We want our own six-axis collaborative robot arm. Our dealers sell grippers and feeders to small workshops, and they keep losing orders because they have no arm to put with them. It will load machines and pick and place next to people, with no fence, so it has to notice a collision and suit ISO 10218-1. Count on 500 a year. We're a small machining and assembly firm: there's money for small tools but not for big ones, and four fitters do all the building. It has to cost us under €7,000 to build, and a dealer's own workshop must be able to repair it.

Reach is 800 mm from the shoulder axis to the wrist centre. It carries 7 kg with the load's centre up to 50 mm off the tool face, or 5 kg at 120 mm. Every joint should do 180°/s, and the base and the tool should turn at least 300° each way. Repeatability within ±0.05 mm. Two people will lift it onto its stand, so keep it under 28 kg. It must hold its load when the power fails. Shops hose down around these things, so IP66, at 5 to 40 °C, and no cables along the outside to snag.

It runs off our existing cabinet: 48 V DC, real-time Ethernet, about 180 W on average. It bolts to our pedestal, which has four M8 on a 144 mm circle and two 6 mm dowels on a 148 mm circle, each 12° on from one of two opposite bolts. The tool face is ISO 9409-1-50-4-M6, and grippers need 24 V at 1 A and a few signals there.

**Design reasoning**

**What each joint has to hold**

The worst case is the arm stretched out level. I split the 800 mm into 380 mm of upper arm and 420 mm of forearm, and put the tool face 140 mm past the wrist centre. The load then hangs 990 mm from the shoulder axis, J2: 7 × 9.81 × 0.99 = 68 Nm. I estimate 12.3 kg of arm beyond J2, centred about 0.40 m out, which adds 48 Nm. J2 must hold about 116 Nm. The same sum gives the elbow, J3, about 57 Nm.

At J5 the load's lever is 190 mm, so 7 kg asks 13.0 Nm, and the wrist module and tool end bring it to about 14. The other rating, 5 kg at 120 mm, asks 5 × 9.81 × 0.26 = 12.8 Nm before the tool end. J5 is the joint that limits the payload.

**One drive design in three sizes**

Backlash decides the gear. A planetary reducer with 3 arcminutes of play moves the tool face by 0.0009 × 940 = 0.8 mm when J1 reverses, where gravity does not hold the teeth to one side. The brief allows 0.05 mm. So each joint gets a strain-wave gear with a crossed-roller bearing that carries the link.

The ratio is 101:1, from 200 teeth in 202. At 180°/s the motor turns at 30 × 101 = 3,030 rpm. Half that ratio would double the motor torque, and with it roughly the stator's length in the same barrel.

Could one drive serve everywhere? I estimate a shoulder module at 7.7 kg and a wrist module at 1.5 kg. Shoulder drives at the wrist would add 6.2 × 9.81 × 0.8 = 49 Nm to J2, making 165 Nm against a 140 Nm gear. Two sizes fail as well: elbow drives at the wrist add about 10 Nm to J3, making 67 Nm against 64, and shoulder drives at the elbow add 3.8 kg, which takes a 25 kg arm past 28. So there are three sizes, each used twice.

| | J1, J2 | J3, J4 | J5, J6 |
|---|---|---|---|
| Worst holding load | 116 Nm | 57 Nm | 14 Nm |
| Gear, rated / peak | 140 / 200 Nm | 64 / 105 Nm | 14 / 36 Nm |
| Motor, continuous | 1.8 Nm | 0.9 Nm | 0.22 Nm |
| Gear efficiency needed | 64 % | 63 % | 63 % |
| Brake, seen at the joint | 252 Nm | 121 Nm | 30 Nm |

Spring-applied brakes on the motor shafts hold at least twice the load with the power off.

Two drives at right angles share one L-shaped housing. Six single-drive housings would mean three more castings and more bolted, sealed joints. The three wrist axes meet in a point, so turning the tool does not shift the wrist centre. A wrist with its joints side by side would allow straight links, but it gives that up. The price of my choice is a forearm that bows out sideways to reach J5.

**A cartridge that four people can build**

Each drive is a cartridge built on the bench: motor shell, shaft, front plate, gear, brake, encoders and tail plate. Two screws of its own keep it shut. It then slides into a housing leg, and eight or twelve gear screws hold it. The fitters learn one sequence, and a faulty drive comes out whole.

The shell, tail plate and tool end are turned from 6061-T6. The front plate and output flange are C45, because they carry the gear and the link threads. The hollow shaft is 42CrMo4, with a seal running on it at almost 5 m/s. All start as bar on a lathe, which suits 1,000 of each drive piece and size a year. I buy gears, frameless motors, brakes, encoders, bearings and shaft seals.

The barrels are 116, 90 and 66 mm across. The gear's bearing rings must be 104, 80 and 58 mm, which needs a slim series from the gear maker. I accept that dependence to keep the joints small.

Each link sits on a pilot, is clocked by one diamond pin and is held by friction. The smallest set is six M3 of class 12.9 on a 29 mm circle: 6 × 4.1 kN × 0.15 × 14.5 mm = 54 Nm, against a 36 Nm peak. Scatter in tightening can take a third of that, so the method has to be settled before release.

**Housings, links and covers**

Base, housings and links are sand castings in A356. Pressure dies are the big tools we cannot buy, and they would not release the closed hollows that a sand core makes. Bar stock would need each link split and sealed again. The housings and links have main walls of 6 to 10 mm. Strength does not set them: the upper arm's narrowest beam section, about 88 × 60 mm with 9 mm walls, sees roughly 5 MPa at J2's full 200 Nm, and the slimmer forearm about 10 at J3's 105, where A356-T6 endures about 60. Stiffness and sound casting do. Only faces, bores and seats are milled.

Covers and caps are PC-ABS from small moulds. The corner covers are domes, so no hard edge faces a person apart from their screw recesses. Screws through plastic bear on steel limiters, so the plastic cannot creep and slacken them.

**Cables through the middle**

Two power wires and one bus cable run through all six joints. Each motor shaft is hollow, and a guard tube fixed to the output flange keeps the cables off it. The tube also turns with the joint, so it carries the second encoder ring, which gives the joint's absolute angle. The largest bundle is 2.7 + 3.6 + 2.7 = 9.0 mm wide in a 14.2 mm lined bore. The tightest is J5, 6.0 in 7.2 mm.

J1 to J5 twist the harness over its free length, and rubber grips stop the twist short of the plugs. J6 has too little length for that, so it gets a capsule slip ring.

At full load and speed J2 gives 116 × 3.14 = 364 W. Through a 64 % gear that is about 12 A at 48 V, before motor losses, so the motor line is fused at 15 A. Brakes and gate drivers have a second line and logic a third. A stop opens the first two, and the encoders and the gripper stay live.

Each housing carries one two-axis drive board under its cover. In the shoulder and elbow, an aluminium sheet under the board leads its heat into the casting. A small board in the tool end supplies the gripper's 24 V.

**Keeping water out and letting air through**

A rubber V-ring runs at every joint. Its foot is 3.0 mm wide, squeezed into 2.5, and its lip presses on the link's face. O-rings and foam close the fixed openings.

A fully tight arm could lift its own caps. Warming by 13 K raises the pressure by 101 × 13/293 = 4.5 kPa, or 38 N on the 104 mm shoulder cap, which only snaps in. So the base plate has a 4 mm hole under a vent membrane. It opens into the 2 mm gap above the pedestal, away from direct jets.

**Building and repairing it**

The base goes on the shoulder module first, screwed from below, and its plate closes it. Then come upper arm, elbow, forearm, wrist and tool end, with the harness fed ahead. The link screws at J2, J3 and J5 are reached under snap-in caps, and those of J4 under a screwed cap at the forearm's root. Drive boards, covers and caps go on last. Plugs are fitted after the leads have passed the bores, so changing a drive means new plug housings: a job for a dealer's bench, not the customer's floor.

**Check against the brief**

- Reach: met, 380 + 420 = 800 mm.
- Payload: to be tested. J1 to J4 have margin, but J5 needs about all of its 14 Nm. The ratings are limits for average torque, so gear life is to be tested too, as is efficiency at 5 °C.
- Speed: 180°/s at J1 to J4 and 200°/s at J5 and J6 by rating; under load, to be tested.
- Turning: met, 360° each way at base and tool. Only software stops the joints, so their travel needs a safety-rated limit too, which the model lacks. Harness life is to be tested.
- Repeatability, IP66, 180 W average and running at 5 to 40 °C: to be tested.
- Mass: met by estimate, 25 kg with the harness; to be weighed.
- Holding without power: met by brake rating, at least twice the load.
- Collision sensing and ISO 10218-1: not met yet, and the sensing is to be tested. I sense by motor current alone, which is cheaper and coarser than torque sensors. Stretched out, J1 at 180°/s swings the tool face round at 3.14 × 0.94 = 3.0 m/s, so before release the drive boards need a safety-rated limit on speed and force, set by contact measurements, that still works after any single fault. The drive boards in the model still lack this limit. It will make the boards dearer and the cycles beside people longer.
- Cabinet: open. 48 V matches, but the buyer has yet to confirm that it speaks EtherCAT, can send the three lines, each with its own fuse, and can switch two of them off at a stop.
- Pedestal, tool face and gripper supply: met. The base has four 9 mm holes on 144 mm and two 6 mm dowel holes on 148 mm, 12° on from opposite bolts. The tool face has seven M6 threads and one dowel hole on 50 mm, and its twelve-pole socket gives 24 V at 1 A.
- No outside cables: met from base socket to tool socket.
- Repair by dealers: to be tested. A drive comes out as one unit, but changing it means the plug work above and calibrating the joint again.
- Four fitters, 500 a year: not shown. That is 3,000 drives, so a trial build has to be timed.
- Build cost: not costed. €7,000 stays open until bought pieces and castings are quoted. Paired drives, sand castings, small moulds and current sensing serve it.

Two thin spots remain. The forearm's wall behind the J5 cap's groove is only about 2 mm. The casting's tolerance can take half of that, so the hub needs more metal there. The tool flange's four stainless M3 hold about 4 × 1.6 kN × 0.15 × 30.5 mm = 29 Nm by friction, so at J6's 36 Nm peak the locating pin takes the rest, about 220 N. But the pin has 0.04 mm of play, so the joint slips first: it must get more or stronger screws.

design.py (build123d, millimetres) builds the pieces and their assembly, and ends with product, the parts list, where each made piece names the folder of its shop programs. Its other words: bodies: what moves as one, the first standing still; joins: how the copies of a body hold; joints: a tree, each at 0 in the pose drawn; couples: gears, screws, belts and cables; cables: drawn only; order: each copy with the way it comes from, and how far; show: about six seconds of the product at work; stands: false if it is held, hung or bolted down; mounted: what a wall, door or bench holds; yearly: how many are made in a year; spec: the ratings, loads, sizes and flows of such a product; drives: what moves each axis; tools: tool points with their payload. Part 1 of 3:

FILE: design.py
"""Six-axis collaborative arm of 800 mm reach: three modules with two drives each, joined by two cast links."""
import functools
import math
from bisect import bisect
from itertools import accumulate
from types import SimpleNamespace

from build123d import *


# ---------------------------------------------------------------- axes
SHOULDER_HEIGHT, UPPER_LENGTH, FOREARM_LENGTH, TOOL_LENGTH = 220, 380, 420, 140
POSE = (27, 42, -100, 7, -79, -21)  # J1 to J6, from standing straight up
TRAVEL = (360, 135, 150, 360, 180, 360)  # to each side of standing straight up
BASE_TURN = -45
GEAR_RATIO = 101  # 200 teeth in 202


def modules(**rows):
    """One set of sizes for each of the three modules, from a table with three columns."""
    return [SimpleNamespace(**{key: row[k] for key, row in rows.items()}) for k in range(3)]


# ---------------------------------------------------------------- modules
MODULES = SHOULDER, ELBOW, WRIST = modules(
    name=("Shoulder", "Elbow", "Wrist"),
    # housing
    barrel=(116, 90, 66),
    long=(130, 101, 75),  # from the corner to the face of J1, J4, J6
    short=(66, 51, 46),  # from the corner to the face of J2, J3, J5
    band=(9, 9, 7),
    throat=((0, 26), (4, 36), (4, 34)),  # the fillet runs this far past the short leg's face, and down the long leg
    rim=(138, 101, 75),
    rim_out=(38, 30, 17),
    rim_down=(12, 14, 9),
    rim_sunk=(15, 11, 5),  # from the rim to the middle of the ball
    ledge=(10, 8.5, 6),  # under the cover and the heat spreader
    rim_depth=(11, 11, 9),  # of the ledge and its lugs
    lug=(9, 9, 6.5),
    wall=(10, 8, 6),
    boss=(24, 20, 14),  # depth of the seat of a drive
    face_ring=(104, 80, 58),  # bore of the O-ring on a leg's face
    # corner cover
    dome=(48, 24, 18),
    dome_lean=(28, 20, 21),
    dome_edge=(28, 18, 14),
    cover_screw=(3, 3, 2.5),
    board=(124, 90, 66),
    board_screw=(10, 10, 8),
    # hubs and caps of the links at J2, J3 and J5
    crown=(138, 114, 92),
    taper=(2, 2, 1),
    cap=(104, 74, 57),
    cap_top=(148, 124, 100),
    cap_wall=(1.5, 1.25, 1.1),  # thin enough for a hand to spring the lugs in
    web=(7, 5, 4),
    link_screws=((12, 5, 16, 56), (8, 4, 12, 44), (6, 3, 10, 29)),  # count, thread, length, circle
    link_washer=((9, 1), (8, 0.8), (6, 0.5)),  # captive on each link screw
    link_pin=((4, 10), (4, 10), (3, 8)),
    # output flange and guard tube
    flange_rim=(4.5, 4, 3),
    flange=(9, 8, 6),
    flange_boss=(66, 53, 36),
    pilot=(36, 28, 20),
    tube=((19, 15), (16.5, 13), (11, 8)),
    tube_bearing=((6703, 17, 23, 4), (6702, 15, 21, 4), (6700, 10, 15, 4)),
    nose_seal=((25, 32, 4), (20, 26, 4), (14, 20, 3)),
    # strain-wave gear with its crossed-roller bearing
    gear_size=(25, 20, 14),
    gear=(104, 80, 58),
    spline=(86, 67, 47),
    flexspline=(63.5, 50.8, 35.6),
    brim=(2.5, 2, 2),
    ring=(13, 12, 8.5),
    teeth=(11.5, 9, 6.5),
    gear_screws=((12, 4, 30, 96), (12, 3, 25, 74), (8, 2.5, 20, 53)),
    cartridge_screw=((3, 25), (2.5, 20), (2, 16)),
    flange_screws=((12, 4, 25, 76), (12, 3, 20, 60), (8, 2.5, 16, 42)),
    gear_grams=((92, 210, 160, 245, 240), (49, 92, 72, 128, 118), (23, 32, 20, 59, 42)),  # flexspline, circular spline, wave generator, outer and inner ring
    # motor
    shell=(88, 67, 48),
    floor=(3.5, 3, 2.5),
    plate=(3, 2.5, 2),
    shell_pin=((3, 8), (3, 8), (2, 6)),
    stator=((82, 51), (62, 39), (44, 27)),
    stack=(20, 18, 10),
    winding=(6, 5, 3.5),
    motor_grams=((720, 165), (350, 68), (108, 14)),  # stator, rotor
    bearing=((6806, 30, 42, 7), (6805, 25, 37, 7), (6803, 17, 26, 5)),
    washer=((35, 41), (30, 36), (20.5, 25)),  # the wave washer behind the rear bearing
    back_hole=(36, 31, 21.5),
    shaft_seal=((30, 40, 5), (25, 33, 4), (17, 23, 3)),
    shaft_bore=(21, 17.5, 12),
    shaft_end=(28, 23, 16),
    flats=(26, 21, 15),
    collar=(33, 28, 19.5),
    notch=(7, 6, 5),  # for the motor's lead
    # brake and encoders
    brake=((70, 16), (54, 13.5), (40, 11)),
    brake_screws=((3, 3, 25, 62), (3, 3, 20, 47), (3, 2, 16, 34)),
    brake_grams=((340, 35), (160, 19), (69, 9)),  # magnet, disc
    encoder_ring=(44, 36, 26),
    encoder_head=(68, 52, 39),
    # ratings, at the joint unless named otherwise
    motor_torque=(1.8, 0.9, 0.22),
    brake_torque=(2.5, 1.2, 0.3),
    rated=(140, 64, 14),  # the gear's limits; the motors give them at 77 % efficiency or less
    peak=(200, 105, 36),
    speed=(180, 180, 200),
    amps=(15, 8, 3),  # the motor's peak current, rms
    amps_on=(9, 4.5, 0.6),  # passed on to the next board
    fuse=(10, 5, 1),  # in what is passed on
    brake_watts=(9, 7, 5),
    harness_rise=(7.5, 7.5, 2.3),  # over the web of a capped hub
    harness_turn=(60, 85, 60),  # out of the long leg's drive
    grip_slot=((8, 2.4), (6.5, 2), (5.5, 2)),
    # leads, and the places of their sockets under the board, for the long and the short leg
    motor_lead=(4.5, 3.6, 2.6),
    power_at=(((0, -27), (0, 7)), ((0, -17), (0, 7)), ((0, -10), (0, 7.5))),
    bus_at=(((0, -35), (0, -2)), ((0, -24), (0, -1)), ((0, -17), (0, 0.5))),
    motor_at=(((33, -30), (-38, 5)), ((25, -16), (-29, 9)), ((18, -11), (-21.5, 7))),
    brake_at=(((-31, -30), (36, 2)), ((-24, -16), (28, 6)), ((-18.5, -10), (21, 6))),
    encoder_at=(((-14, -36), (22, -3)), ((-11, -20), (17, 2)), ((-10.5, -15), (12, 1))),
)
COVER_TILT, COVER_WALL, COVER_FLOOR, COVER_INSET, GASKET = 30, 2.5, 3, 7, 1
GASKET_SHEET, LEAD_ANGLE = 1.5, 30
LIMITERS, LIMITER_PRESS = {2.5: (2.7, 3.8), 3: (3.2, 4.5)}, 0.04  # steel sleeves take the load of each screw through plastic
BOARD_THICKNESS, BOARD_INSET = 1.6, 4
SPREADER, HEAT_PAD, WINDOW_ROOM, SPACER = 2.5, 0.5, 1.75, 6  # under a drive board
BOARD_RISE = SPREADER + HEAT_PAD
BAND_GAP, PLAY, SHELL_PLAY, BEARING_PLAY, BEARING_PRESS, LEAD_IN = 0.5, 0.04, 0.12, 0.02, 0.012, 0.4  # fits
DIAMOND, PIN_PRESS = (0.7, 1.8), 0.008  # a diamond pin: the diagonals of its head, in diameters, and the oversize of its m6 shank
HUB_PRESS = 0.025  # of a rotor shaft in the H6 bores of its wave generator and its encoder ring
TUBE_PRESS, RING_PRESS, TUBE_PLAY = 0.03, 0.02, 0.01  # of a guard tube in its flange, its encoder ring and its bearing
PILOT_HEIGHT, SEAL_WIDTH, WASHER, SLEEVE_WALL = 2.5, 2.5, 1, 0.4
DIAPHRAGM, DIAPHRAGM_ROOM = 0.6, 0.4  # of a flexspline
V_RING_FOOT, V_RING_SQUEEZE, V_RING_LIP = 1.2, 0.25, 0.4  # height of the foot, its oversize on each side, and the lip's reach past the link's face
SEAL_SQUEEZE = 0.15
CORD, GROOVE_WIDTH, GROOVE_DEPTH = 1.5, 2.1, 1.15  # O-rings and their grooves
CAP_EDGE, CAP_PLAY, CAP_BEAD = 3, 0.1, 0.5
CAP_LUGS, CAP_LUG_WIDTH, CAP_RAMP, CAP_RELEASE = 4, 8, 20, 45  # both faces of a lug slope, so that a cap is pushed on and prised off
PRY_LIP, PRY_GAP, PRY_ANGLE = (7, 1, 1), 0.9, 110  # width, reach and height of a lip for a blade, beside one lug
CAP_FOAM, CAP_FOAM_FITTED, CAP_FOAM_WIDTH = 3, 2, 3.2
GRIP_FOAM, GRIP_OVERSIZE, GRIP_SLOT = 4, 1, (7, 2)  # holds the harness in a hub's window
GRIP_RUBBER, GRIP_SQUEEZE, GRIP_SLIT = 3, 0.3, 1.5  # clamps the harness in a bore; each grip is slit, and goes on from the side
CAP_SUNK, CAP_LEDGE, CAP_GROOVE = 7.5, 3.5, (2.4, 2, 0.55)  # groove: height above the ledge, width, depth
BRAKE_PLATE, BRAKE_DISC, BRAKE_AIR = 3, 1.5, 0.15  # the air is that of a released brake
DISC_FLOAT, DISC_PLAY = 0.75, 0.08  # a brake's disc slides so far each way on the shaft's flats
FLAT_RELIEF = 0.2  # off the flats under a wave generator, so that its round seat alone centres it
ENCODER_POST, ENCODER_AIR, ENCODER_SCREW = 3.5, 0.5, (2, 10)
TAIL_PLATE, TAIL_RIM, TAIL_NOTCH = 2, 1.2, 6
TAIL_ROOM = (1, 2)  # milled round and behind the tail plate of J5, where a lug of the cover stands in its way
SLIP_RING, SLIP_RING_STUB = (7, 18), 2.6
DRAFT, SHUT_OFF, SAND_DRAFT = 1, 4, 0.02  # degrees in a mould, and where its halves shut on each other; slope from a casting's parting

# ISO 4762 screws: pitch, head diameter, key, clearance hole, tap drill
THREADS = {2: (0.4, 3.8, 1.5, 2.4, 1.6), 2.5: (0.45, 4.5, 2, 2.9, 2.05), 3: (0.5, 5.5, 2.5, 3.4, 2.5), 4: (0.7, 7, 3, 4.5, 3.3),
           5: (0.8, 8.5, 4, 5.5, 4.2), 6: (1, 10, 5, 6.6, 5)}

for m in MODULES:  # heights along a joint's axis, outward from the housing's face
    m.z_plate = m.floor + m.plate
    m.z_brim = m.z_plate + m.brim
    m.z_ring = m.z_brim + m.ring
    m.z_spline = m.z_ring + 0.5 + m.teeth
    m.z_flange = m.z_spline + m.flange
    m.z_nose = m.z_spline - 1 + m.nose_seal[2]  # the shaft's end, in the output flange
    m.z_recess = m.z_nose + 0.5
    m.z_web = m.z_flange + m.web
    m.z_ledge = m.crown - CAP_SUNK - m.short
    m.z_seal = m.floor + 1.5
    m.z_front = 1  # the front bearing's inner face
    m.z_stack = -1 - m.winding
    m.z_seat = m.z_stack - m.stack
    m.z_rear = m.z_seat - m.winding - 1.5  # the rear bearing's inner face
    m.z_back = m.z_rear - m.bearing[3] - WASHER - 1.5
    m.z_brake = m.z_back - m.brake[1]
    m.z_tail = m.z_brake - 0.5
    m.z_track = m.z_brake - ENCODER_POST + ENCODER_AIR  # the faces of both encoder rings
    m.z_head = m.z_brake - ENCODER_POST - BOARD_THICKNESS
    m.z_tube = m.z_head - 0.3 - m.tube_bearing[3]  # the guard tube's end, and the rear face of its bearing
    m.z_end = m.z_tube - 0.7 - GRIP_RUBBER

# ---------------------------------------------------------------- links
HUB_EDGE = 11
UPPER_ROWS = [(0, 56, 76, 135), (70, 58, 76, 136), (150, 53, 75, 134), (230, 46, 70, 130), (310, 44, 63, 123), (380, 42, 61, 114)]  # z, half width, inner, outer
UPPER_FULLNESS, UPPER_BLEND, UPPER_WALL = (4, 3.4), 12, 9
UPPER_STATIONS = [(-66, 0, -66, 58, -66, -58), (-82, 0, -69, 58, -98, -58), (-94, 2, -72, 58, -126, -55), (-101, 8, -74, 60, -138, -42), (-105, 22, -75, 64, -138, 0),
                  (-106, 48, -75, 72, -138, 45), (-106, 85, -75, 95, -136, 85), (-105, 140, -75, 140, -135, 140), (-102, 205, -72, 205, -132, 205),
                  (-97, 268, -66, 268, -127, 268), (-93, 315, -63, 310, -123, 315), (-90, 346, -62, 327, -120, 348), (-87, 366, -61, 333, -116, 383),
                  (-83, 375, -59, 335, -114, 412), (-76, 379, -57, 335, -100, 424), (-66, 380, -55, 335, -77, 425), (-52, 380, -52, 335, -52, 425)]
FOREARM_ROWS = [(105, 45, 43, 13, 32), (135, 45, 38, 35, 26), (165, 45, 34, 59, 22), (200, 40, 31, 77, 17), (260, 33, 28, 89, 13), (340, 28, 26, 93, 9),
                (420, 27, 26, 88, 5)]  # z, radius of the flanks, half width at the crease, crease, crown of the back
SCOOP = (163, 55, 80, 165)  # floor, side, and the two half axes of its sweep
SCOOP_EDGE, FOREARM_BLEND, FOREARM_WALL = 12, 18, 7
FOREARM_STATIONS = [(-13, 102, 45, 102, -45, 102), (-20, 114, 45, 120, -46, 112), (-28, 126, 45, 140, -54, 122), (-35, 135, 45, 154, -61, 130), (-40, 141, 42, 162, -66, 136),
                    (-46, 148, 28, 163, -71, 142), (-54, 158, 5, 168, -78, 151), (-63, 172, -16, 186, -86, 167), (-76, 198, -35, 216, -94, 195),
                    (-86, 238, -48, 250, -99, 236), (-91, 290, -55, 292, -102, 290), (-93, 340, -55, 340, -103, 340), (-89, 375, -55, 370, -100, 378),
                    (-82, 398, -55, 382, -95, 405), (-77, 412, -53, 386, -92, 435), (-71, 418, -51, 387, -85, 451), (-61, 420, -49, 387, -68, 453),
                    (-46, 420, -46, 387, -46, 453)]
ROOT_CAP, ROOT_CENTRE, ROOT_WALL, ROOT_LEDGE, ROOT_SUNK = 71, 3, 2.5, 4, 0.8
ROOT_SCREW, ROOT_SCREWS = (3, 10), 57  # size and distance
ROOT_SEAT, ROOT_WELL, ROOT_WELL_WALL, ROOT_LUG = 156, 72, 5, 9  # the cap stands in a milled well, on a flat seat
ROOT_RIM = ROOT_SEAT + CAP_FOAM_FITTED
ROOT_GATE, ROOT_GATE_AT = 3, (0, 22)  # the stub of the sprue stands inside the cap, clear of the seal
SPOT_FACE, SPOT_DEPTH = 9, 1.5  # under the screws of J4

# ---------------------------------------------------------------- base
BASE_DIAMETER, BASE_RIM, BASE_WAIST, BASE_NECK = 170, 28, (69.5, 49.5), (60, 73)
PAD, FOOT, SCALLOP, SCALLOP_CENTRE, SCALLOP_FLARE = 1.5, 10, 10.5, 73, 29
BASE_BOLTS, BASE_PINS = (9, 144), (6, 148, 57)  # holes for M8, and for dowels with their angle
BOLT_SEAT = (17, 1.5)  # spot face for an ISO 7089 M8 washer
BASE_PADS = (45, 60, 16), (0, 76, 6)  # two sets of four: first angle, inner radius, half angle
BASE_ROOM, BASE_RING = 80, 85
BASE_PLATE, BASE_PLATE_THICKNESS, BASE_PLATE_SEAT, BASE_PLATE_SCREWS = 108, 3, 5, (8, 3, 10, 98)  # as thick as its screws, so that they keep their preload
VENT, VENT_HOLE, VENT_AT = (14, 0.3), 4, (0, -20)  # a membrane over a hole in the base plate, away from the harness
INLET_HEIGHT, INLET_THREAD, INLET_FACE = 15, (20, 1.5, 18.5), (25, 82)  # M20 x 1.5 socket at the back
INLET_TAPPED, INLET_DRILLED, INLET_PASSAGE, BASE_GRIP_DEPTH = 12, 16, 14, 25

# ---------------------------------------------------------------- tool end
TOOL_DIAMETER, TOOL_SEAM, TOOL_SHOULDER = 70, 110, 134
TOOL_ROOM, TOOL_ROOM_TOP, TOOL_RELIEF = 48, 126, (32, 4)
TOOL_SPIGOT, TOOL_RING = 56, 51
TOOL_PIN, TOOL_PIN_AT = (3, 8), (0, 31.5)  # clocks the flange on the adapter
ISO_SPIGOT, ISO_CIRCLE, ISO_RECESS, ISO_DEPTH, ISO_PIN = 63, 50, 31.5, 6, 6
ISO_PIN_ANGLE, ISO_PIN_DEPTH, ISO_ENGAGED = 157.5, 7, 7.5
RIM_SCREWS, RIM_SCREW_BORE, RIM_SCREW_SEAT = (4, 3, 30, 61), 6, 131
SIDE_HEIGHT, BUTTON_ANGLE, BUTTON_RECESS, BUTTON_THREAD, BUTTON_SHANK = 119, 15, (10, 3), (6, 0.75, 5.2), 7.5
SOCKET_THREAD, SOCKET_FACE = (12, 1, 11), (16, 33.5)  # M12 x 1 socket
TOOL_BOARD, TOOL_BOARD_SCREWS = 46, (3, 2.5, 6, 38)
VIA_SLOT, VIA_SLOT_CIRCLE, VIA_SLOT_SPAN = (6, 0.5), 37, 80  # between the board's screws, so that its vias stand clear of the flange

# ---------------------------------------------------------------- wiring
BRAKE_LEAD, ENCODER_LEAD, BUTTON_LEAD, SOCKET_LEAD = 2, 2.4, 1, 1.5
POWER_WIRES = (2.7, 2.2, 1.7, 1.4)  # 2.5, 1.02, 0.68 and 0.34 mm2, from the base outward
BUS_CABLES = (3.6, 3.6, 2.6, 2.2)
WIRE_PITCHES, BEND = [(wire + bus) / 2 for wire, bus in zip(POWER_WIRES, BUS_CABLES)], 8
POWER_PIN_HOLE = 1.8  # for the XT30 and MR30 sockets
SIDE_PLUG, BUTTON_PLUGS, TOOL_PLUGS = 15, 4.5, 4  # on the tool board, from its middle


def connector(name, poles, pitch, length, width, socket, mated, amps, finish):
    return SimpleNamespace(**locals())


XT30 = connector("XT30", 2, 5, 10.2, 5.2, 10.7, 17, 15, "yellow plastic")
MR30 = connector("MR30", 3, 3.5, 11.9, 5.3, 10.7, 17, 15, "yellow plastic")
XH2, XH3, XH4, XH6 = (connector(f"XH{n}", n, 2.5, 2.5 * n + 2.4, 5.75, 7, 9.8, 3, "white plastic") for n in (2, 3, 4, 6))
GH2, GH4, GH6, GH7 = (connector(f"GH{n}", n, 1.25, 1.25 * n + 3.25, 4.25, 4.05, 7.3, 1, "beige plastic") for n in (2, 4, 6, 7))
GH2_SIDE, GH12_SIDE = (connector(f"GH{n} side", n, 1.25, 1.25 * n + 3.25, 4.25, 4.05, 7.3, 1, "beige plastic") for n in (2, 12))
SHOULDER.power_plugs, ELBOW.power_plugs, WRIST.power_plugs = (XT30, XT30), (XH4, XH6), (XH2, XH4)  # long leg, short leg
SHOULDER.bus_plugs, ELBOW.bus_plugs, WRIST.bus_plugs = (GH7, GH7), (GH7, GH7), (GH4, GH7)
SHOULDER.motor_plug, ELBOW.motor_plug, WRIST.motor_plug = MR30, MR30, XH3


# ---------------------------------------------------------------- sculpted bodies
def along(rows, z):
    """The sizes of a table of rows (z, ...) at z, on smooth curves through them."""
    z = min(max(z, rows[0][0]), rows[-1][0])
    k = min(bisect([row[0] for row in rows], z), len(rows) - 1)
    before, a, b, after = rows[max(k - 2, 0)], rows[k - 1], rows[k], rows[min(k + 1, len(rows) - 1)]
    h = b[0] - a[0]
    t = (z - a[0]) / h
    return [(1 + 2 * t) * (1 - t) ** 2 * q + t * (1 - t) ** 2 * h * (r - p) / (b[0] - before[0])
            + t * t * (3 - 2 * t) * r + t * t * (t - 1) * h * (s - q) / (after[0] - a[0])
            for p, q, r, s in zip(before[1:], a[1:], b[1:], after[1:])]


def blend(a, b, width):
    """Union of two forms, given by a point's distance from each, with a fillet of that width."""
    return min(a, b) - max(width - abs(a - b), 0) ** 3 / (6 * width ** 2)


def trim(a, b, width):
    """What two forms share, with the edge between them rounded over that width."""
    return -blend(-a, -b, width)


def ease(t):
    t = min(max(t, 0), 1)
    return t * t * (3 - 2 * t)


def half_section(form, centre, toward, count):
    """The half outline of a form, mirrored about X, from a centre (y, z) toward a point (y, z)."""
    origin, way = Vector(0, *centre), Vector(0, toward[0] - centre[0], toward[1] - centre[1]).normalized()
    wy, wz, fine, reach = way.Y, way.Z, [], 3.0
    for k in range(91):
        across, out = math.cos(math.radians(k)), math.sin(math.radians(k))
        depth = lambda r: form(r * across, centre[0] + r * out * wy, centre[1] + r * out * wz)
        low = reach * 0.8 if depth(reach * 0.8) < 0 else 0
        while depth(low + 2) < 0:
            low += 2
        high = low + 2
        for _ in range(12):
            reach = (low + high) / 2
            low, high = (reach, high) if depth(reach) < 0 else (low, reach)
        fine.append(complex(reach * across, reach * out))
    steps = [b - a for a, b in zip(fine, fine[1:])]
    run = [0, *accumulate(map(abs, steps))]
    points = [complex(*along([(s, p.real, p.imag) for s, p in zip(run, fine)], run[-1] * k / count)) for k in range(count + 1)]
    points += [-p.conjugate() for p in points[-2::-1]]
    first = (1.5 * steps[0] / abs(steps[0]) - 0.5 * steps[1] / abs(steps[1])) * run[-1] / count
    spot = lambda p: Vector(p.real, 0, 0) + way * p.imag
    return Edge.make_spline([origin + spot(p) for p in points], [spot(first), spot(first.conjugate())], parameters=list(range(len(points))), scale=False)


def sculpt(form, stations, sections, counts=(8, 8), crease=lambda y, z: y):
    """A loft over a form. A station is (y, z) of a section's centre, of its inner side and of its outer side."""
    table = [(k, *station) for k, station in enumerate(stations)]
    wires = []
    for k in range(sections):
        cy, cz, iy, iz, oy, oz = along(table, k * (len(table) - 1) / (sections - 1))
        cy = crease(cy, cz)
        wires.append(Wire([half_section(form, (cy, cz), (iy, iz), counts[0]), half_section(form, (cy, cz), (oy, oz), counts[1])]))
    return Solid.make_loft(wires)


def housing_form(m, wall=0):
    """A head about Y that swells from the band to a ball under the cover, on a barrel along -Z, with a fillet between them."""
    radius, ny, nz = m.barrel / 2, math.cos(math.radians(COVER_TILT)), math.sin(math.radians(COVER_TILT))
    sunk = m.rim_sunk
    ball, ball_y, ball_z = math.hypot(m.rim / 2, sunk), (m.rim_out - sunk) * ny + m.rim_down * nz, (m.rim_out - sunk) * nz - m.rim_down * ny
    swell = (ball - radius) / (ball_y + m.short)
    start = radius * (1 - swell ** 2 / 2)
    behind = m.rim_out * ny + (m.rim_down + m.rim / 2) * nz - radius

    def form(x, y, z):
        centre = min(y + swell * math.hypot(x, z), ball_y)
        share = (centre + m.short) / (ball_y + m.short)
        head = math.hypot(x, y - centre, z - ball_z * share) - start - (ball - start) * share + wall
        leg = math.hypot(x, y) - radius + wall + max(z + 0.7 * radius, 0) ** 2 / (1.2 * radius)
        front = m.short + m.throat[0] - radius
        room = (front + behind) / 2 + (behind - front) / 2 * y / math.hypot(x, y, 1) + 0.1 * radius * x * x / (x * x + y * y + 1)
        reach = m.throat[1] + (0.4 * radius - m.throat[1]) * ease(0.5 + y / (1.6 * radius))
        if leg >= room or head >= reach:
            return min(leg, head)
        a, b = 1 - leg / room, 1 - head / reach
        size = math.hypot(a, b)
        return (1 - size) * size ** 2 / (a * a / room + b * b / reach)
    return form


def hub_form(x, y, z, m, wall):
    """A link's barrel about Y, from the band to the cap's seat."""
    start = m.short + m.band
    return trim(math.hypot(x, z) - m.barrel / 2 + m.taper * max((-y - start) / (m.crown - start), 0) ** 2, -y - m.crown, HUB_EDGE) + wall


def upper_arm_form(wall=0):
    """A full oval beam between the hubs of J2 and J3."""
    def form(x, y, z):
        half, inner, outer = along(UPPER_ROWS, z)
        half, deep, mid = half - wall, (outer - inner) / 2 - wall, (outer + inner) / 2
        power = UPPER_FULLNESS[int(-y > mid)]
        m, away = (SHOULDER, z) if z < UPPER_LENGTH / 2 else (ELBOW, UPPER_LENGTH - z)
        beam = (((abs(x) / half) ** power + ((abs(y + mid) + SAND_DRAFT * abs(x)) / deep) ** power) ** (1 / power) - 1) * deep + max(5 - away, 0) ** 2 / 60
        return blend(beam, hub_form(x, y, away, m, wall), 2 + UPPER_BLEND * ease(2.4 * away / m.barrel) * ease((-y - m.short - m.band + 10) / 24))
    return form


def forearm_form(wall=0):
    """The barrel of J4, drawn sideways to a creased, crowned back, scooped out on the inner side and ending in the hub of J5."""
    floor, side, sweep, rise = SCOOP

    def form(x, y, z):
        radius, half, crease, crown = along(FOREARM_ROWS, z)
        slope = (along(FOREARM_ROWS, z + 1)[2] - along(FOREARM_ROWS, z - 1)[2]) / 2
        arc = (half ** 2 + crown ** 2) / (2 * crown)
        back = (math.hypot(x, min(y + crease + crown - arc, 0)) - arc) / math.hypot(1, slope / 2) - 3 * max(y + crease - wall - 2, 0)
        lean = math.atan2(crease, half) - math.acos(min(radius / math.hypot(half, crease), 1))
        flank = abs(x) * math.cos(lean) - y * math.sin(lean) - radius if math.atan2(-y, abs(x)) > lean else math.hypot(x, y) - radius
        beam = max(flank, back) + max(z - FOREARM_LENGTH + 5, 0) ** 2 / 30
        root = math.hypot(x, y) - ELBOW.barrel / 2
        beam = root + (beam - root) * ease((z - ELBOW.long - 3) / 14)
        a, b = max(1 - (y + side) / sweep, 0), max(1 - (z - floor) / rise, 0)
        size = math.hypot(a, b)
        scoop = (1 - size) * size ** 2 / (a * a / sweep + b * b / rise) + SAND_DRAFT * abs(x) if size > 0.01 else 50
        away = FOREARM_LENGTH - z
        return blend(trim(beam, scoop, SCOOP_EDGE) + wall, hub_form(x, y, away, WRIST, wall), 2 + FOREARM_BLEND * ease(0.3 + away / 45) * ease((-y - WRIST.short - WRIST.band + 8) / 18))
    return form


def housing_stations(m):
    r, a, b, g = m.barrel / 2, m.long + 6, m.short + 6, m.long - m.barrel / 2
    return [(0, -a, -r, -a, r, -a), (0, -r - 0.75 * g, -r, -r - 0.8 * g, r, -r - 0.75 * g), (0, -r - 0.35 * g, -r, -r - 0.55 * g, r, -r - 0.35 * g),
            (0, -0.85 * r, -r, -r - 0.36 * g, 1.3 * r, -0.85 * r), (0, -0.5 * r, -r - 1, -r - 0.23 * g, 1.6 * r, -0.3 * r),
            (-0.08 * r, -0.22 * r, -r - 3, -r - 0.14 * g, 1.4 * r, 0.6 * r), (-0.25 * r, -0.06 * r, 10 - b, -r - 0.07 * g, 0.6 * r, 1.2 * r),
            (-0.5 * r, 0, 7 - b, -r - 2, -0.2 * r, 1.1 * r), (-0.25 * r - b / 2, 0, 4 - b, -r, -0.2 * r - b / 2, r), (-b, 0, -b, -r, -b, r)]


@functools.cache
def housing_body(name, inside=False):
    m = next(m for m in MODULES if m.name == name)
    return sculpt(housing_form(m, m.wall * inside), housing_stations(m), 46)


@functools.cache
def upper_arm_body(inside=False):
    return sculpt(upper_arm_form(UPPER_WALL * inside), UPPER_STATIONS, 49, (10, 10))


@functools.cache
def forearm_body(inside=False):
    def crease(y, z):
        return y + (FOREARM_WALL * inside - along(FOREARM_ROWS, z)[2] - y) * ease((FOREARM_LENGTH - 25 - z) / 40)
    return sculpt(forearm_form(FOREARM_WALL * inside), FOREARM_STATIONS, 52, (18, 8), crease)


# ---------------------------------------------------------------- places on the pieces
def long_leg(m):
    """On a housing: the face of J1, J4 or J6, with Z outward and X toward the motor's lead."""
    return Plane((0, 0, -m.long), (*polar(1, 180 - LEAD_ANGLE), 0), (0, 0, -1))


def short_leg(m):
    """On a housing: the face of J2, J3 or J5."""
    return Plane((0, -m.short, 0), (1, 0, 0), (0, -1, 0))


def rim_plane(m):
    """On a housing: the seat of the cover and the board."""
    out = Vector(0, math.cos(math.radians(COVER_TILT)), math.sin(math.radians(COVER_TILT)))
    return Plane(out * m.rim_out - Vector(0, -out.Z, out.Y) * m.rim_down, (-1, 0, 0), out)


# On the links: the face of the housing that each hub turns on, with Z into the hub and X toward the link's hollow.
BASE_HUB = Plane((0, 0, SHOULDER_HEIGHT - SHOULDER.long), (0, 1, 0), (0, 0, -1))
J2_HUB = Plane((0, -SHOULDER.short, 0), (0, 0, 1), (0, -1, 0))
J3_HUB = Plane((0, -ELBOW.short, UPPER_LENGTH), (0, 0, -1), (0, -1, 0))
J4_HUB = Plane((0, 0, ELBOW.long), (0, -1, 0), (0, 0, 1))
J5_HUB = Plane((0, -WRIST.short, FOREARM_LENGTH), (0, 0, -1), (0, -1, 0))
TOOL_HUB = Plane((0, 0, WRIST.long), (1, 0, 0), (0, 0, 1))
INLET_PLANE = Plane((0, INLET_FACE[1], INLET_HEIGHT), (1, 0, 0), (0, 1, 0))


def polar(radius, angle):
    return radius * math.cos(math.radians(angle)), radius * math.sin(math.radians(angle))


def pattern(screws, start=None):
    """The places of a circle of screws (count, thread, length, circle); they straddle X unless they start at an angle."""
    count, circle = screws[0], screws[3]
    return [polar(circle / 2, (180 / count if start is None else start) + 360 * k / count) for k in range(count)]


def shell_pin_at(m):
    return polar(m.gear_screws[3] / 2, 180)


def link_pin_at(m):
    return polar(m.link_screws[3] / 2, 180)


def cover_screws(m):
    return 4, m.cover_screw, 8, m.rim - 2 * COVER_INSET


def board_screws(m):
    return 4, m.cover_screw, m.board_screw, m.board - 2 * BOARD_INSET


def cartridge_screws(m):
    """They hold gear, front plate and motor shell together on the bench."""
    return 2, *m.cartridge_screw, m.gear_screws[3]


def tip_room(m):
    """Diameter and depth of the holes that clear their tips in the housing."""
    return THREADS[m.cartridge_screw[0]][3], m.cartridge_screw[1] - m.z_ring + 1


def tail_room(m):
    """Diameter, floor and top of the room that is milled for a drive's tail plate."""
    return 2 * (tail_radius(m) + TAIL_ROOM[0]), m.z_head - TAIL_PLATE - TAIL_ROOM[1], m.z_brake


def side_plane(angle, radius):
    """On the tool flange: a face on its side, with Z outward."""
    return Plane((*polar(radius, angle), SIDE_HEIGHT), (0, 0, 1), (*polar(1, angle), 0))


# ---------------------------------------------------------------- features
def outline(points):
    """A half section (radius, height), to be revolved about Z."""
    return Face(Wire.make_polygon([(r, 0, z) for r, z in points]))


def turned(points):
    return Solid.revolve(outline(points), 360, Axis.Z)


def rod(diameter, z0, z1, x=0, y=0):
    return Solid.make_cylinder(diameter / 2, z1 - z0, Plane((x, y, z0)))


def annulus(inside, outside, z0, z1, *edge):
    return broken([(inside / 2, z0, *edge), (outside / 2, z0, *edge), (outside / 2, z1, *edge), (inside / 2, z1, *edge)])


def broken(points):
    """A section in which each corner (radius, height, size) is chamfered by that size."""
    out = []
    for before, corner, after in zip([points[-1], *points], points, [*points[1:], points[0]]):
        if len(corner) == 2:
            out.append(corner)
            continue
        for near in (before, after):
            share = corner[2] / math.dist(near[:2], corner[:2])
            out.append((corner[0] + (near[0] - corner[0]) * share, corner[1] + (near[1] - corner[1]) * share))
    return out


def tap_depths(thread, engaged):
    """Depths of the thread and of its drilled hole, for a screw that goes in so far."""
    tapped = math.ceil(2 * (engaged + 1.5 * THREADS[thread][0])) / 2
    return tapped, tapped + math.ceil(4 * THREADS[thread][0]) / 2 + 0.5


def tapped_holes(places, z, thread, engaged, way=-1):
    """Blind tapped holes from the height z, down or up."""
    tapped, drilled = tap_depths(thread, engaged)
    core = THREADS[thread][4] / 2
    section = [(0, 0), (thread / 2, 0), (thread / 2, tapped), (core, tapped), (core, drilled), (0, drilled + 0.6 * core)]
    hole = turned([(r, z + way * depth) for r, depth in section])
    return [Pos(x, y) * hole for x, y in places]


def pin_hole(place, z, diameter, depth, way=-1):
    """A blind reamed hole, with the drill's hole under it."""
    drill = diameter / 2 - 0.1
    section = [(0, 0), (diameter / 2, 0), (diameter / 2, depth), (drill, depth), (drill, depth + 1), (0, depth + 1 + 0.6 * drill)]
    return Pos(*place) * turned([(r, z + way * deep) for r, deep in section])


def blind_holes(places, diameter, depth):
    """Drilled down from Z = 0."""
    hole = turned([(0, 0), (diameter / 2, 0), (diameter / 2, -depth), (0, -depth - 0.3 * diameter)])
    return [Pos(x, y) * hole for x, y in places]


def through_holes(places, diameter, z0, z1):
    return [rod(diameter, z0, z1, x, y) for x, y in places]


def tongue(width, inner, outer, angle):
    """A strip along a radius, round at its inner end."""
    return Rot(0, 0, angle) * Face(Wire([Edge.make_three_point_arc((inner, width / 2), (inner - width / 2, 0), (inner, -width / 2)),
                                          *Wire.make_polygon([(inner, -width / 2), (outer, -width / 2), (outer, width / 2), (inner, width / 2)], close=False).edges()]))


def prism(face, z0, z1):
    return Solid.extrude(Pos(0, 0, z0) * face, (0, 0, z1 - z0))


def on(plane, solids):
    return [plane.location * solid for solid in solids]


def hub_section(m):
    """The pocket of a link that takes the gear and the output flange, and the pilot bore through its web."""
    step = m.z_ring + m.gear_screws[1] + 1
    return broken([(0, m.band), (m.gear / 2 + 0.5 + LEAD_IN, m.band), (m.gear / 2 + 0.5, m.band + LEAD_IN), (m.gear / 2 + 0.5, step), (m.spline / 2 + 1, step),
                   (m.spline / 2 + 1, m.z_flange), (m.pilot / 2, m.z_flange, LEAD_IN), (m.pilot / 2, m.z_web), (0, m.z_web)])


def hub_pad(m):
    """Diameter of the pad that a link's screws bear on."""
    return m.link_screws[3] + THREADS[m.link_screws[1]][1] + 2


def hub_cuts(m):
    """What is machined in every hub: face, pocket, pilot, screw holes and dowel hole."""
    return [rod(m.barrel + 16, -4, m.band), turned(hub_section(m)), rod(m.pilot, m.z_web, m.z_web + 2), rod(m.link_pin[0], m.z_flange, m.z_web + 2, *link_pin_at(m)),
            *through_holes(pattern(m.link_screws), THREADS[m.link_screws[1]][3], m.z_flange, m.z_web)]


def cap_seat(m):
    """The counterbore for a link's cap, with the groove that its lugs snap into."""
    r, low, high = m.cap / 2 + CAP_PLAY, m.z_ledge + CAP_GROOVE[0], m.z_ledge + CAP_GROOVE[0] + CAP_GROOVE[1]
    return turned([(0, m.z_ledge), (r, m.z_ledge), (r, low), (r + CAP_GROOVE[2], low), (r + CAP_GROOVE[2], high), (r, high), (r, m.z_ledge + 20), (0, m.z_ledge + 20)])


def window_sizes(m):
    """Width, floor and roof of the window from a hub into its link."""
    return m.cap / 2, m.z_web - 1, m.z_ledge - 2


def cap_room(m, stock=0):
    """The cored room under a cap, and the window from it into the link's hollow."""
    (width, floor, roof), pad, r = window_sizes(m), hub_pad(m) / 2, m.cap / 2 - CAP_LEDGE
    room = turned([(0, m.z_web + stock), (pad, m.z_web + stock), (pad + 1, floor), (r, floor), (r, m.z_ledge + 20), (0, m.z_ledge + 20)])
    window = Solid.make_box(m.gear / 2 + 12 - pad - 1.5, width, roof - floor, Plane((pad + 1.5, -width / 2, floor)))
    return [room, window]


def hub_block(m, wall):
    """The metal that the core leaves for a hub."""
    return [rod(m.gear + 1 + 2 * wall, -8, 110), Solid.make_box(1.1 * m.barrel, 1.4 * m.barrel, 118, Plane((-0.78 * m.barrel, -0.7 * m.barrel, -8)))]


# ---------------------------------------------------------------- castings
def rim_opening(m):
    """The opening under a cover, round the lugs for the cover's screws and the board's."""
    lugs = [tongue(m.lug, cover_screws(m)[3] / 2, m.rim / 2, angle) for angle in (0, 90, 180, 270)]
    lugs += [tongue(m.lug, board_screws(m)[3] / 2, m.rim / 2, angle) for angle in (45, 135, 225, 315)]
    return Face(Wire.make_circle(m.rim / 2 - m.ledge)).cut(*lugs).face()


def beyond_faces(m, stock=0):
    """What lies beyond the three machined faces of a housing."""
    return [leg.location * rod(m.barrel + 30, stock, 12) for leg in (long_leg(m), short_leg(m))] + [rim_plane(m).location * rod(m.rim + 30, stock, 70)]


def housing_room(m, stock=0, prints=1):
    """The inside of a housing, with the seats of its two drives and the opening under the cover."""
    with BuildPart() as room:
        add(housing_body(m.name, True))
        for leg in (long_leg(m), short_leg(m)):
            add(on(leg, [rod(m.barrel + 8, -m.boss, 12)]), mode=Mode.SUBTRACT)
        add(on(rim_plane(m), [rod(m.rim + 30, -m.rim_depth, 70)]), mode=Mode.SUBTRACT)
        for leg in (long_leg(m), short_leg(m)):
            add(on(leg, [rod(m.shell - 2 * stock, -m.boss - 2, prints)]))
        add(on(rim_plane(m), [prism(rim_opening(m), -m.rim_depth - 0.5, prints)]))
    return room.part


def make_housing(m):
    count, thread, length, circle = m.gear_screws
    with BuildPart() as housing:
        add(housing_body(m.name))
        add(beyond_faces(m), mode=Mode.SUBTRACT)
        add(housing_room(m), mode=Mode.SUBTRACT)
        cuts = []
        for leg in (long_leg(m), short_leg(m)):  # lead-in, O-ring groove, tapped holes and dowel hole of each drive
            cuts += on(leg, [turned([(0, 0), (m.shell / 2 + LEAD_IN, 0), (m.shell / 2 - 1, -LEAD_IN - 1), (0, -LEAD_IN - 1)]),
                             turned(annulus(m.face_ring, m.face_ring + 2 * GROOVE_WIDTH, -GROOVE_DEPTH, 0)),
                             *tapped_holes(pattern(m.gear_screws), 0, thread, length - m.z_ring),
                             *blind_holes(pattern(cartridge_screws(m)), *tip_room(m)),
                             pin_hole(shell_pin_at(m), 0, m.shell_pin[0], m.shell_pin[1] - m.floor + 0.5)])
        cuts += on(rim_plane(m), tapped_holes(pattern(cover_screws(m), 0), 0, m.cover_screw, cover_screws(m)[2] - COVER_FLOOR - GASKET))
        cuts += on(rim_plane(m), tapped_holes(pattern(board_screws(m)), 0, m.cover_screw, m.board_screw - BOARD_THICKNESS - BOARD_RISE))
        if m is WRIST:
            cuts += on(short_leg(m), [rod(*tail_room(m))])
        add(cuts, mode=Mode.SUBTRACT)
    return housing.part


def upper_arm_room(stock=0):
    with BuildPart() as room:
        add(upper_arm_body(True))
        add(on(J2_HUB, hub_block(SHOULDER, UPPER_WALL)) + on(J3_HUB, hub_block(ELBOW, UPPER_WALL - 1)), mode=Mode.SUBTRACT)
        add(on(J2_HUB, cap_room(SHOULDER, stock)) + on(J3_HUB, cap_room(ELBOW, stock)))
    return room.part


def make_upper_arm():
    with BuildPart() as arm:
        add(upper_arm_body())
        add(upper_arm_room(), mode=Mode.SUBTRACT)
        for hub, m in ((J2_HUB, SHOULDER), (J3_HUB, ELBOW)):
            add(on(hub, [*hub_cuts(m), cap_seat(m)]), mode=Mode.SUBTRACT)
    return arm.part


def scoop(depth):
    """All that lies over the root cap's face in the forearm's scoop, let in by a depth."""
    (floor, side, sweep, rise), depth = SCOOP, depth + ROOT_SUNK
    curve = [(-60, sweep - side - (sweep + depth) * math.sin(t), floor + rise - (rise + depth) * math.cos(t)) for t in (math.radians(6 * k) for k in range(13))]
    bend = Edge.make_spline([(-60, 60, floor - depth), (-60, 45, floor - depth), (-60, 35, floor - depth), *curve])
    corners = [curve[-1], (-60, curve[-1][1], floor + rise), (-60, 60, floor + rise), (-60, 60, floor - depth)]
    return Solid.extrude(Face(Wire([bend, *Wire.make_polygon(corners, close=False).edges()])), (120, 0, 0))


def root_well(diameter, floor):
    return rod(diameter, floor, ROOT_SEAT + 76, 0, ROOT_CENTRE)


def root_screws_at():
    return [(side * ROOT_SCREWS / 2, ROOT_CENTRE) for side in (1, -1)]


def forearm_room(stock=0):
    m, under, pad = ELBOW, ROOT_SEAT - ROOT_WELL_WALL, (ELBOW.link_screws[3] + SPOT_FACE) / 2 + 1
    lugs = [Pos(0, ROOT_CENTRE) * prism(tongue(ROOT_LUG, ROOT_SCREWS / 2, ROOT_WELL / 2 + 4, angle), m.long + m.z_web - 2, ROOT_SEAT + stock) for angle in (0, 180)]
    with BuildPart() as room:
        add(forearm_body(True))
        add(on(J5_HUB, hub_block(WRIST, 4)), mode=Mode.SUBTRACT)
        add(on(J4_HUB, [turned([(0, -8), (m.gear / 2 + 7, -8), (m.gear / 2 + 7, m.z_web - 1), (pad + 1, m.z_web - 1),
                                (pad, m.z_web + SPOT_DEPTH), (0, m.z_web + SPOT_DEPTH)])]), mode=Mode.SUBTRACT)
        add(root_well(ROOT_WELL + 2 * ROOT_WELL_WALL, under), mode=Mode.SUBTRACT)
        add([root_well(ROOT_CAP - 2 * ROOT_LEDGE, under - 1), *on(J5_HUB, cap_room(WRIST, stock))])
        add(lugs, mode=Mode.SUBTRACT)
        add(root_well(ROOT_WELL - 2 * stock, ROOT_SEAT + stock))
    return room.part

def make_forearm():
    with BuildPart() as arm:
        add(forearm_body())
        add(forearm_room(), mode=Mode.SUBTRACT)
        add(on(J4_HUB, hub_cuts(ELBOW) + through_holes(pattern(ELBOW.link_screws), SPOT_FACE, ELBOW.z_web, ELBOW.z_web + SPOT_DEPTH + 0.5)), mode=Mode.SUBTRACT)
        add(on(J5_HUB, [*hub_cuts(WRIST), cap_seat(WRIST)]), mode=Mode.SUBTRACT)
        add(tapped_holes(root_screws_at(), ROOT_SEAT, ROOT_SCREW[0], ROOT_SCREW[1] - COVER_FLOOR - CAP_FOAM_FITTED), mode=Mode.SUBTRACT)
    return arm.part


def sector(inner, outer, half_angle, corner):
    """A part of a ring that lies about X, with round corners."""
    ends = [Edge.make_line(polar(inner, side * half_angle), polar(outer, side * half_angle)) for side in (1, -1)]
    arcs = [Edge.make_three_point_arc(polar(r, -half_angle), (r, 0), polar(r, half_angle)) for r in (inner, outer)]
    face = Face(Wire(ends + arcs))
    return face.fillet_2d(corner, face.vertices())


def scallop(radius):
    """The plan of a recess for a bolt of the base."""
    side, reach = polar(radius, 90 + SCALLOP_FLARE), polar(30, SCALLOP_FLARE)
    a, b = (SCALLOP_CENTRE + side[0], side[1]), (SCALLOP_CENTRE + side[0] + reach[0], side[1] + reach[1])
    flanks = Wire.make_polygon([a, b, (b[0], -b[1]), (a[0], -a[1])], close=False).edges()
    return Wire([Edge.make_three_point_arc((a[0], -a[1]), (SCALLOP_CENTRE - radius, 0), a), *flanks])


def base_outside(stock=0):
    """The flared body with the recesses of its bolts, on eight pads."""
    m, r, lean = SHOULDER, BASE_DIAMETER / 2, math.tan(math.radians(1.5))
    top = BASE_HUB.origin.Z - m.band + stock
    with BuildPart() as base:
        with BuildSketch(Plane.XZ) as section:
            with BuildLine():
                Polyline((r - lean * (BASE_RIM - PAD), BASE_RIM), (r, PAD), (0, PAD), (0, top),
                         (m.barrel / 2 - lean * (top - BASE_NECK[1] - 2), top), (m.barrel / 2, BASE_NECK[1] + 2), BASE_NECK)
                ThreePointArc(BASE_NECK, BASE_WAIST, (r - lean * (BASE_RIM - PAD), BASE_RIM))
            make_face()
            fillet([v for v in section.vertices() if abs(v.Y - BASE_RIM) < 0.1], 4)
        revolve(axis=Axis.Z)
        recess = Solid.make_loft([Pos(0, 0, FOOT) * scallop(SCALLOP), Pos(0, 0, top) * scallop(SCALLOP + 0.8 * lean * (top - FOOT))], ruled=True)
        add([Rot(0, 0, angle) * recess for angle in (45, 135, 225, 315)], mode=Mode.SUBTRACT)
        for start, inner, half_angle in BASE_PADS:
            pad = Solid.make_loft([Pos(0, 0, z) * sector(inner + less, r - 1 - less, half_angle - 0.8 * less, 2).outer_wire() for z, less in ((PAD, 0), (-stock, 0.1 * (PAD + stock)))], ruled=True)
            add([Rot(0, 0, start + 90 * k) * pad for k in range(4)])
    return base.part


def base_room(stock=0):
    """The cored room under the web."""
    m, r, web = SHOULDER, BASE_ROOM / 2, BASE_HUB.origin.Z - SHOULDER.z_web
    section = outline([(0, PAD), (r, PAD), (r - 1.5, web + 1), (hub_pad(m) / 2 + 1, web + 1), (hub_pad(m) / 2, web - stock), (0, web - stock)])
    return Solid.revolve(section.fillet_2d(3, section.vertices().group_by(Axis.Z)[-1].sort_by(Axis.X)[-1:]), 360, Axis.Z)


def base_bolts_at():
    return pattern((4, 8, 0, BASE_BOLTS[1]))


def base_pins_at():
    return pattern((2, 6, 0, BASE_PINS[1]), BASE_PINS[2])


def make_base():
    count, thread, length, circle = BASE_PLATE_SCREWS
    size, pitch, core = INLET_THREAD
    with BuildPart() as base:
        add(base_outside())
        add(base_room(), mode=Mode.SUBTRACT)
        add(on(BASE_HUB, hub_cuts(SHOULDER)), mode=Mode.SUBTRACT)
        add(through_holes(base_bolts_at(), BASE_BOLTS[0], 0, FOOT + 1), mode=Mode.SUBTRACT)
        add(through_holes(base_bolts_at(), BOLT_SEAT[0], FOOT - BOLT_SEAT[1], FOOT + 1), mode=Mode.SUBTRACT)
        add([pin_hole(at, 0, BASE_PINS[0], BASE_PINS[0], 1) for at in base_pins_at()], mode=Mode.SUBTRACT)
        add(rod(BASE_PLATE + 1, 0, BASE_PLATE_SEAT), mode=Mode.SUBTRACT)
        add(turned(annulus(BASE_RING, BASE_RING + 2 * GROOVE_WIDTH, BASE_PLATE_SEAT, BASE_PLATE_SEAT + GROOVE_DEPTH)), mode=Mode.SUBTRACT)
        add(tapped_holes(pattern(BASE_PLATE_SCREWS), BASE_PLATE_SEAT, thread, length - BASE_PLATE_THICKNESS, 1), mode=Mode.SUBTRACT)
        drilled = turned([(0, 0), (core / 2, 0), (core / 2, -INLET_DRILLED), (0, -INLET_DRILLED - 0.3 * core)])
        add(on(INLET_PLANE, [rod(INLET_FACE[0], 0, 5), rod(size, -INLET_TAPPED, 0), drilled, rod(INLET_PASSAGE, -50, 0)]), mode=Mode.SUBTRACT)
    return base.part


def make_base_plate():
    with BuildPart() as plate:
        with BuildSketch():
            Circle(BASE_PLATE / 2)
            with Locations(pattern(BASE_PLATE_SCREWS)):
                Circle(THREADS[BASE_PLATE_SCREWS[1]][3] / 2, mode=Mode.SUBTRACT)
            with Locations(VENT_AT):
                Circle(VENT_HOLE / 2, mode=Mode.SUBTRACT)
        extrude(amount=BASE_PLATE_THICKNESS)
    return plate.part


def make_vent():
    """Lets air through but no water, so that the sealed arm neither lifts its caps as it warms nor sucks at its seals as it cools."""
    with BuildPart() as vent:
        with BuildSketch():
            Circle(VENT[0] / 2)
        extrude(amount=VENT[1])
    return vent.part


# ---------------------------------------------------------------- covers and caps
def dome_section(m, wall=0):
    """Half the section of a corner cover, or of the room in it."""
    lean, edge, height = math.radians(m.dome_lean), m.dome_edge - wall, m.dome - wall
    foot = m.rim / 2 + 0.6 - wall / math.cos(lean)
    centre = (foot - (height - edge) * math.tan(lean) - edge / math.cos(lean), height - edge)
    arc = [(centre[0] + edge * math.cos(t), 0, centre[1] + edge * math.sin(t)) for t in (lean, (lean + math.pi / 2) / 2, math.pi / 2)]
    lip = [(foot - 1.5 * math.tan(lean) + 0.03, 0, 0), (foot - 1.5 * math.tan(lean), 0, 1.5)] if not wall else [(foot, 0, 0)]
    return Face(Wire([Edge.make_three_point_arc(*arc), *Wire.make_polygon([arc[2], (0, 0, height), (0, 0, 0), *lip, arc[0]], close=False).edges()]))


def drafted(width, inner, outer, angle, z0, z1, draft=DRAFT):
    """A tongue that widens toward +Z."""
    more = 2 * (z1 - z0) * math.tan(math.radians(draft))
    return Solid.make_loft([Pos(0, 0, z0) * tongue(width, inner, outer, angle).outer_wire(), Pos(0, 0, z1) * tongue(width + more, inner, outer, angle).outer_wire()], ruled=True)


def cover_outside(m):
    """The cover as a solid, with the recesses of its screws."""
    head, circle = THREADS[m.cover_screw][1], cover_screws(m)[3]
    with BuildPart() as outside:
        revolve(dome_section(m), Axis.Z)
        add([drafted(head + 1, circle / 2, m.rim, angle, COVER_FLOOR, m.dome) for angle in (0, 90, 180, 270)], mode=Mode.SUBTRACT)
    return outside.part


def cover_inside(m):
    head, circle = THREADS[m.cover_screw][1], cover_screws(m)[3]
    with BuildPart() as inside:
        revolve(dome_section(m, COVER_WALL), Axis.Z)
        add([drafted(head + 4.4, circle / 2, m.rim, angle, 0, m.dome) for angle in (0, 90, 180, 270)], mode=Mode.SUBTRACT)
    return inside.part


def cover_holes(m):
    return through_holes(pattern(cover_screws(m), 0), LIMITERS[m.cover_screw][1] - LIMITER_PRESS, 0, COVER_FLOOR)


def make_cover(m):
    with BuildPart() as cover:
        add(cover_outside(m))
        add(cover_inside(m), mode=Mode.SUBTRACT)
        add(cover_holes(m), mode=Mode.SUBTRACT)
    return cover.part


def make_limiter(thread, gasket):
    """Reaches from a screw's head through the plastic and the gasket to the casting."""
    with BuildPart() as limiter:
        revolve(outline(annulus(*LIMITERS[thread], 0, gasket + COVER_FLOOR, 0.1)), Axis.Z)
    return limiter.part


def make_cover_gasket(m):
    """Closed-cell EPDM foam, squeezed by the cover as far as the limiters let it; it rings each of them."""
    with BuildPart() as gasket:
        with BuildSketch():
            Circle(m.rim / 2)
            Circle(m.board / 2 + 0.5, mode=Mode.SUBTRACT)
            add([tongue(THREADS[m.cover_screw][1] + 4.4, cover_screws(m)[3] / 2, m.rim / 2 - 1, angle) for angle in (0, 90, 180, 270)])
            with Locations(pattern(cover_screws(m), 0)):
                Circle(LIMITERS[m.cover_screw][1] / 2 + 0.2, mode=Mode.SUBTRACT)
        extrude(amount=GASKET_SHEET)
    return gasket.part


def cap_crest():
    """Height of the lugs' crests over a cap's rim, so that their catching faces meet the edge of the groove."""
    return CAP_GROOVE[0] + CAP_GROOVE[1] - CAP_FOAM_FITTED - (CAP_BEAD - CAP_PLAY) * math.tan(math.radians(CAP_RELEASE))


def cap_sections(m):
    """Half the section of a link's cap as a solid, and of the room in it; the rim stands on Z = 0."""
    r, height, lean, crest = m.cap / 2, m.cap_top - m.short - m.z_ledge - CAP_FOAM_FITTED, math.tan(math.radians(DRAFT)), cap_crest()
    outside = outline([(0, 0), (r - lean * crest, 0), (r, crest), (r - lean * (height - crest), height), (0, height)])
    inside = outline([(0, 0), (r - m.cap_wall, 0), (r - m.cap_wall - lean * height, height - m.cap_wall), (0, height - m.cap_wall)])
    corner = lambda face: face.vertices().group_by(Axis.Z)[-1].sort_by(Axis.X)[-1:]
    return outside.fillet_2d(CAP_EDGE, corner(outside)), inside.fillet_2d(CAP_EDGE - m.cap_wall, corner(inside))


def round_cap(m, section, width, angle):
    span = math.degrees(2 * width / m.cap)
    return Rot(0, 0, angle - span / 2) * Solid.revolve(outline(section), span, Axis.Z)


def cap_lugs(m):
    r, crest, root = m.cap / 2, cap_crest(), 0.05
    ramp, release = (CAP_BEAD + root) / math.tan(math.radians(CAP_RAMP)), (CAP_BEAD + 0.2) * math.tan(math.radians(CAP_RELEASE))
    section = [(r - 0.2, 0), (r - root, 0), (r + CAP_BEAD, ramp), (r + CAP_BEAD, crest), (r - 0.2, crest + release)]
    return [round_cap(m, section, CAP_LUG_WIDTH, 360 * (k + 0.5) / CAP_LUGS) for k in range(CAP_LUGS)]


def pry_height():
    return CAP_SUNK - CAP_FOAM_FITTED + PRY_GAP


def pry_lip(m):
    (width, reach, height), r, z = PRY_LIP, m.cap / 2, pry_height()
    return round_cap(m, [(r - 0.5, z), (r + reach, z), (r + reach - 0.1, z + height - 0.4), (r - 0.5, z + height)], width, PRY_ANGLE)


def under_pry_lip(m):
    """The way for the blade, where the skirt has its draft toward the rim. Its flanks lean, because the mould's halves shut on them."""
    r, z, top = m.cap / 2 - 0.1, pry_height(), PRY_LIP[0] / 2 + 0.5
    foot = top + z * math.tan(math.radians(SHUT_OFF))
    way = round_cap(m, [(r - z * math.tan(math.radians(DRAFT)), 0), (r + 6, 0), (r + 5.6, z), (r, z)], 2 * foot + 1, PRY_ANGLE)
    flanks = Solid.extrude(Face(Wire.make_polygon([(0, -foot, 0), (0, foot, 0), (0, top, z), (0, -top, z)])), (m.cap, 0, 0))
    return (way & (Rot(0, 0, PRY_ANGLE) * flanks)).solid()


def make_cap(m):
    outside, inside = cap_sections(m)
    with BuildPart() as cap:
        revolve(outside, Axis.Z)
        revolve(inside, Axis.Z, mode=Mode.SUBTRACT)
        add([*cap_lugs(m), pry_lip(m)])
        add(under_pry_lip(m), mode=Mode.SUBTRACT)
    return cap.part


def make_cap_gasket(m):
    """Closed-cell foam, which a hand can squeeze; self-adhesive, so that it stays on its ledge."""
    with BuildPart() as gasket:
        with BuildSketch():
            Circle(m.cap / 2)
            Circle(m.cap / 2 - CAP_FOAM_WIDTH, mode=Mode.SUBTRACT)
        extrude(amount=CAP_FOAM)
    return gasket.part


def make_harness_grip(m):
    """Wedged in a hub's window, it keeps the harness off the casting and takes its weight from the plugs. The slot is at the origin."""
    width, low, high = window_sizes(m)
    with BuildPart() as grip:
        with BuildSketch():
            with Locations((0, (low + high) / 2 - m.z_web - m.harness_rise)):
                RectangleRounded(width + 2 * GRIP_OVERSIZE, high - low + 2 * GRIP_OVERSIZE, 1)
            SlotOverall(*GRIP_SLOT, mode=Mode.SUBTRACT)
            Rectangle(GRIP_SLIT, high - low, align=(Align.CENTER, Align.MAX), mode=Mode.SUBTRACT)
        extrude(amount=GRIP_FOAM)
    return grip.part


def make_round_grip(bore, slot):
    """Pressed into a bore, it clamps the three strands side by side, so that a joint's twist stops short of their plugs."""
    with BuildPart() as grip:
        with BuildSketch():
            Circle(bore / 2 + GRIP_SQUEEZE)
            SlotOverall(*slot, mode=Mode.SUBTRACT)
            Rectangle(GRIP_SLIT, bore, align=(Align.CENTER, Align.MAX), mode=Mode.SUBTRACT)
        extrude(amount=GRIP_RUBBER)
    return grip.part


def make_tail_grip(m):
    return make_round_grip(m.tube_bearing[2], m.grip_slot)


def make_base_grip():
    return make_round_grip(INLET_PASSAGE, SHOULDER.grip_slot)


def cone(diameter, z0, z1, x, y, draft=DRAFT):
    return Solid.make_cone(diameter / 2, diameter / 2 + (z1 - z0) * math.tan(math.radians(draft)), z1 - z0, Plane((x, y, z0)))


def root_cap_holes():
    thread, floor = ROOT_SCREW[0], ROOT_RIM + COVER_FLOOR
    return [cone(THREADS[thread][1] + 0.5, floor, floor + 14, x, y) + rod(LIMITERS[thread][1] - LIMITER_PRESS, ROOT_RIM, floor, x, y) for x, y in root_screws_at()]


def root_cap_outside():
    return (cone(ROOT_CAP, ROOT_RIM, ROOT_RIM + 70, 0, ROOT_CENTRE, -0.6) - scoop(0)).solid()


def root_cap_inside():
    bosses = [Pos(0, ROOT_CENTRE) * drafted(ROOT_LUG, ROOT_SCREWS / 2, ROOT_CAP / 2, angle, ROOT_RIM, ROOT_RIM + 20) for angle in (0, 180)]
    stub = cone(ROOT_GATE, ROOT_RIM, ROOT_RIM + 20, *ROOT_GATE_AT)
    return (cone(ROOT_CAP - 2 * ROOT_WALL, ROOT_RIM, ROOT_RIM + 70, 0, ROOT_CENTRE, -0.6) - scoop(ROOT_WALL) - bosses - stub).solid()


def make_root_cap():
    """A cup: its top follows the scoop, and its skirt stiffens it and carries a flat rim down to the seal."""
    with BuildPart() as cap:
        add(root_cap_outside())
        add([root_cap_inside(), *root_cap_holes()], mode=Mode.SUBTRACT)
    return cap.part


def make_root_seal():
    """Closed-cell EPDM foam; it rings both screws."""
    with BuildPart() as seal:
        with BuildSketch():
            Circle(ROOT_CAP / 2)
            Circle(ROOT_CAP / 2 - ROOT_LEDGE, mode=Mode.SUBTRACT)
            add([tongue(ROOT_LUG, ROOT_SCREWS / 2, ROOT_CAP / 2 - 1, angle) for angle in (0, 180)])
            with GridLocations(ROOT_SCREWS, 0, 2, 1):
                Circle(LIMITERS[ROOT_SCREW[0]][1] / 2 + 0.2, mode=Mode.SUBTRACT)
        extrude(amount=CAP_FOAM)
    return seal.part


# ---------------------------------------------------------------- turned pieces of a drive but for the band
# A section runs up the outside from the lower end, and down the bore.
def motor_shell_section(m):
    body, r, top, stator = (m.shell - SHELL_PLAY) / 2, m.barrel / 2, m.band - BAND_GAP, m.stator[0] / 2
    pocket, bearing = m.z_rear - m.bearing[3] - WASHER, (m.bearing[2] + BEARING_PLAY) / 2
    outside = [(body, m.z_back, 1), (body, 0), (r, 0, 0.3), (r, top, 0.3)]
    inside = [(m.gear / 2 + SEAL_WIDTH, top), (m.gear / 2 + SEAL_WIDTH, m.z_seal), (m.gear / 2, m.z_seal, 0.3), (m.gear / 2, m.floor), (stator, m.floor, 0.6),
              (stator, m.z_seat), (stator - 1, m.z_seat), (stator - 1, m.z_rear), (bearing, m.z_rear, LEAD_IN), (bearing, pocket),
              (m.back_hole / 2, pocket), (m.back_hole / 2, m.z_back, 0.3)]
    return broken(outside + inside)


def notch_centre(m):
    return m.brake[0] / 2 + 1
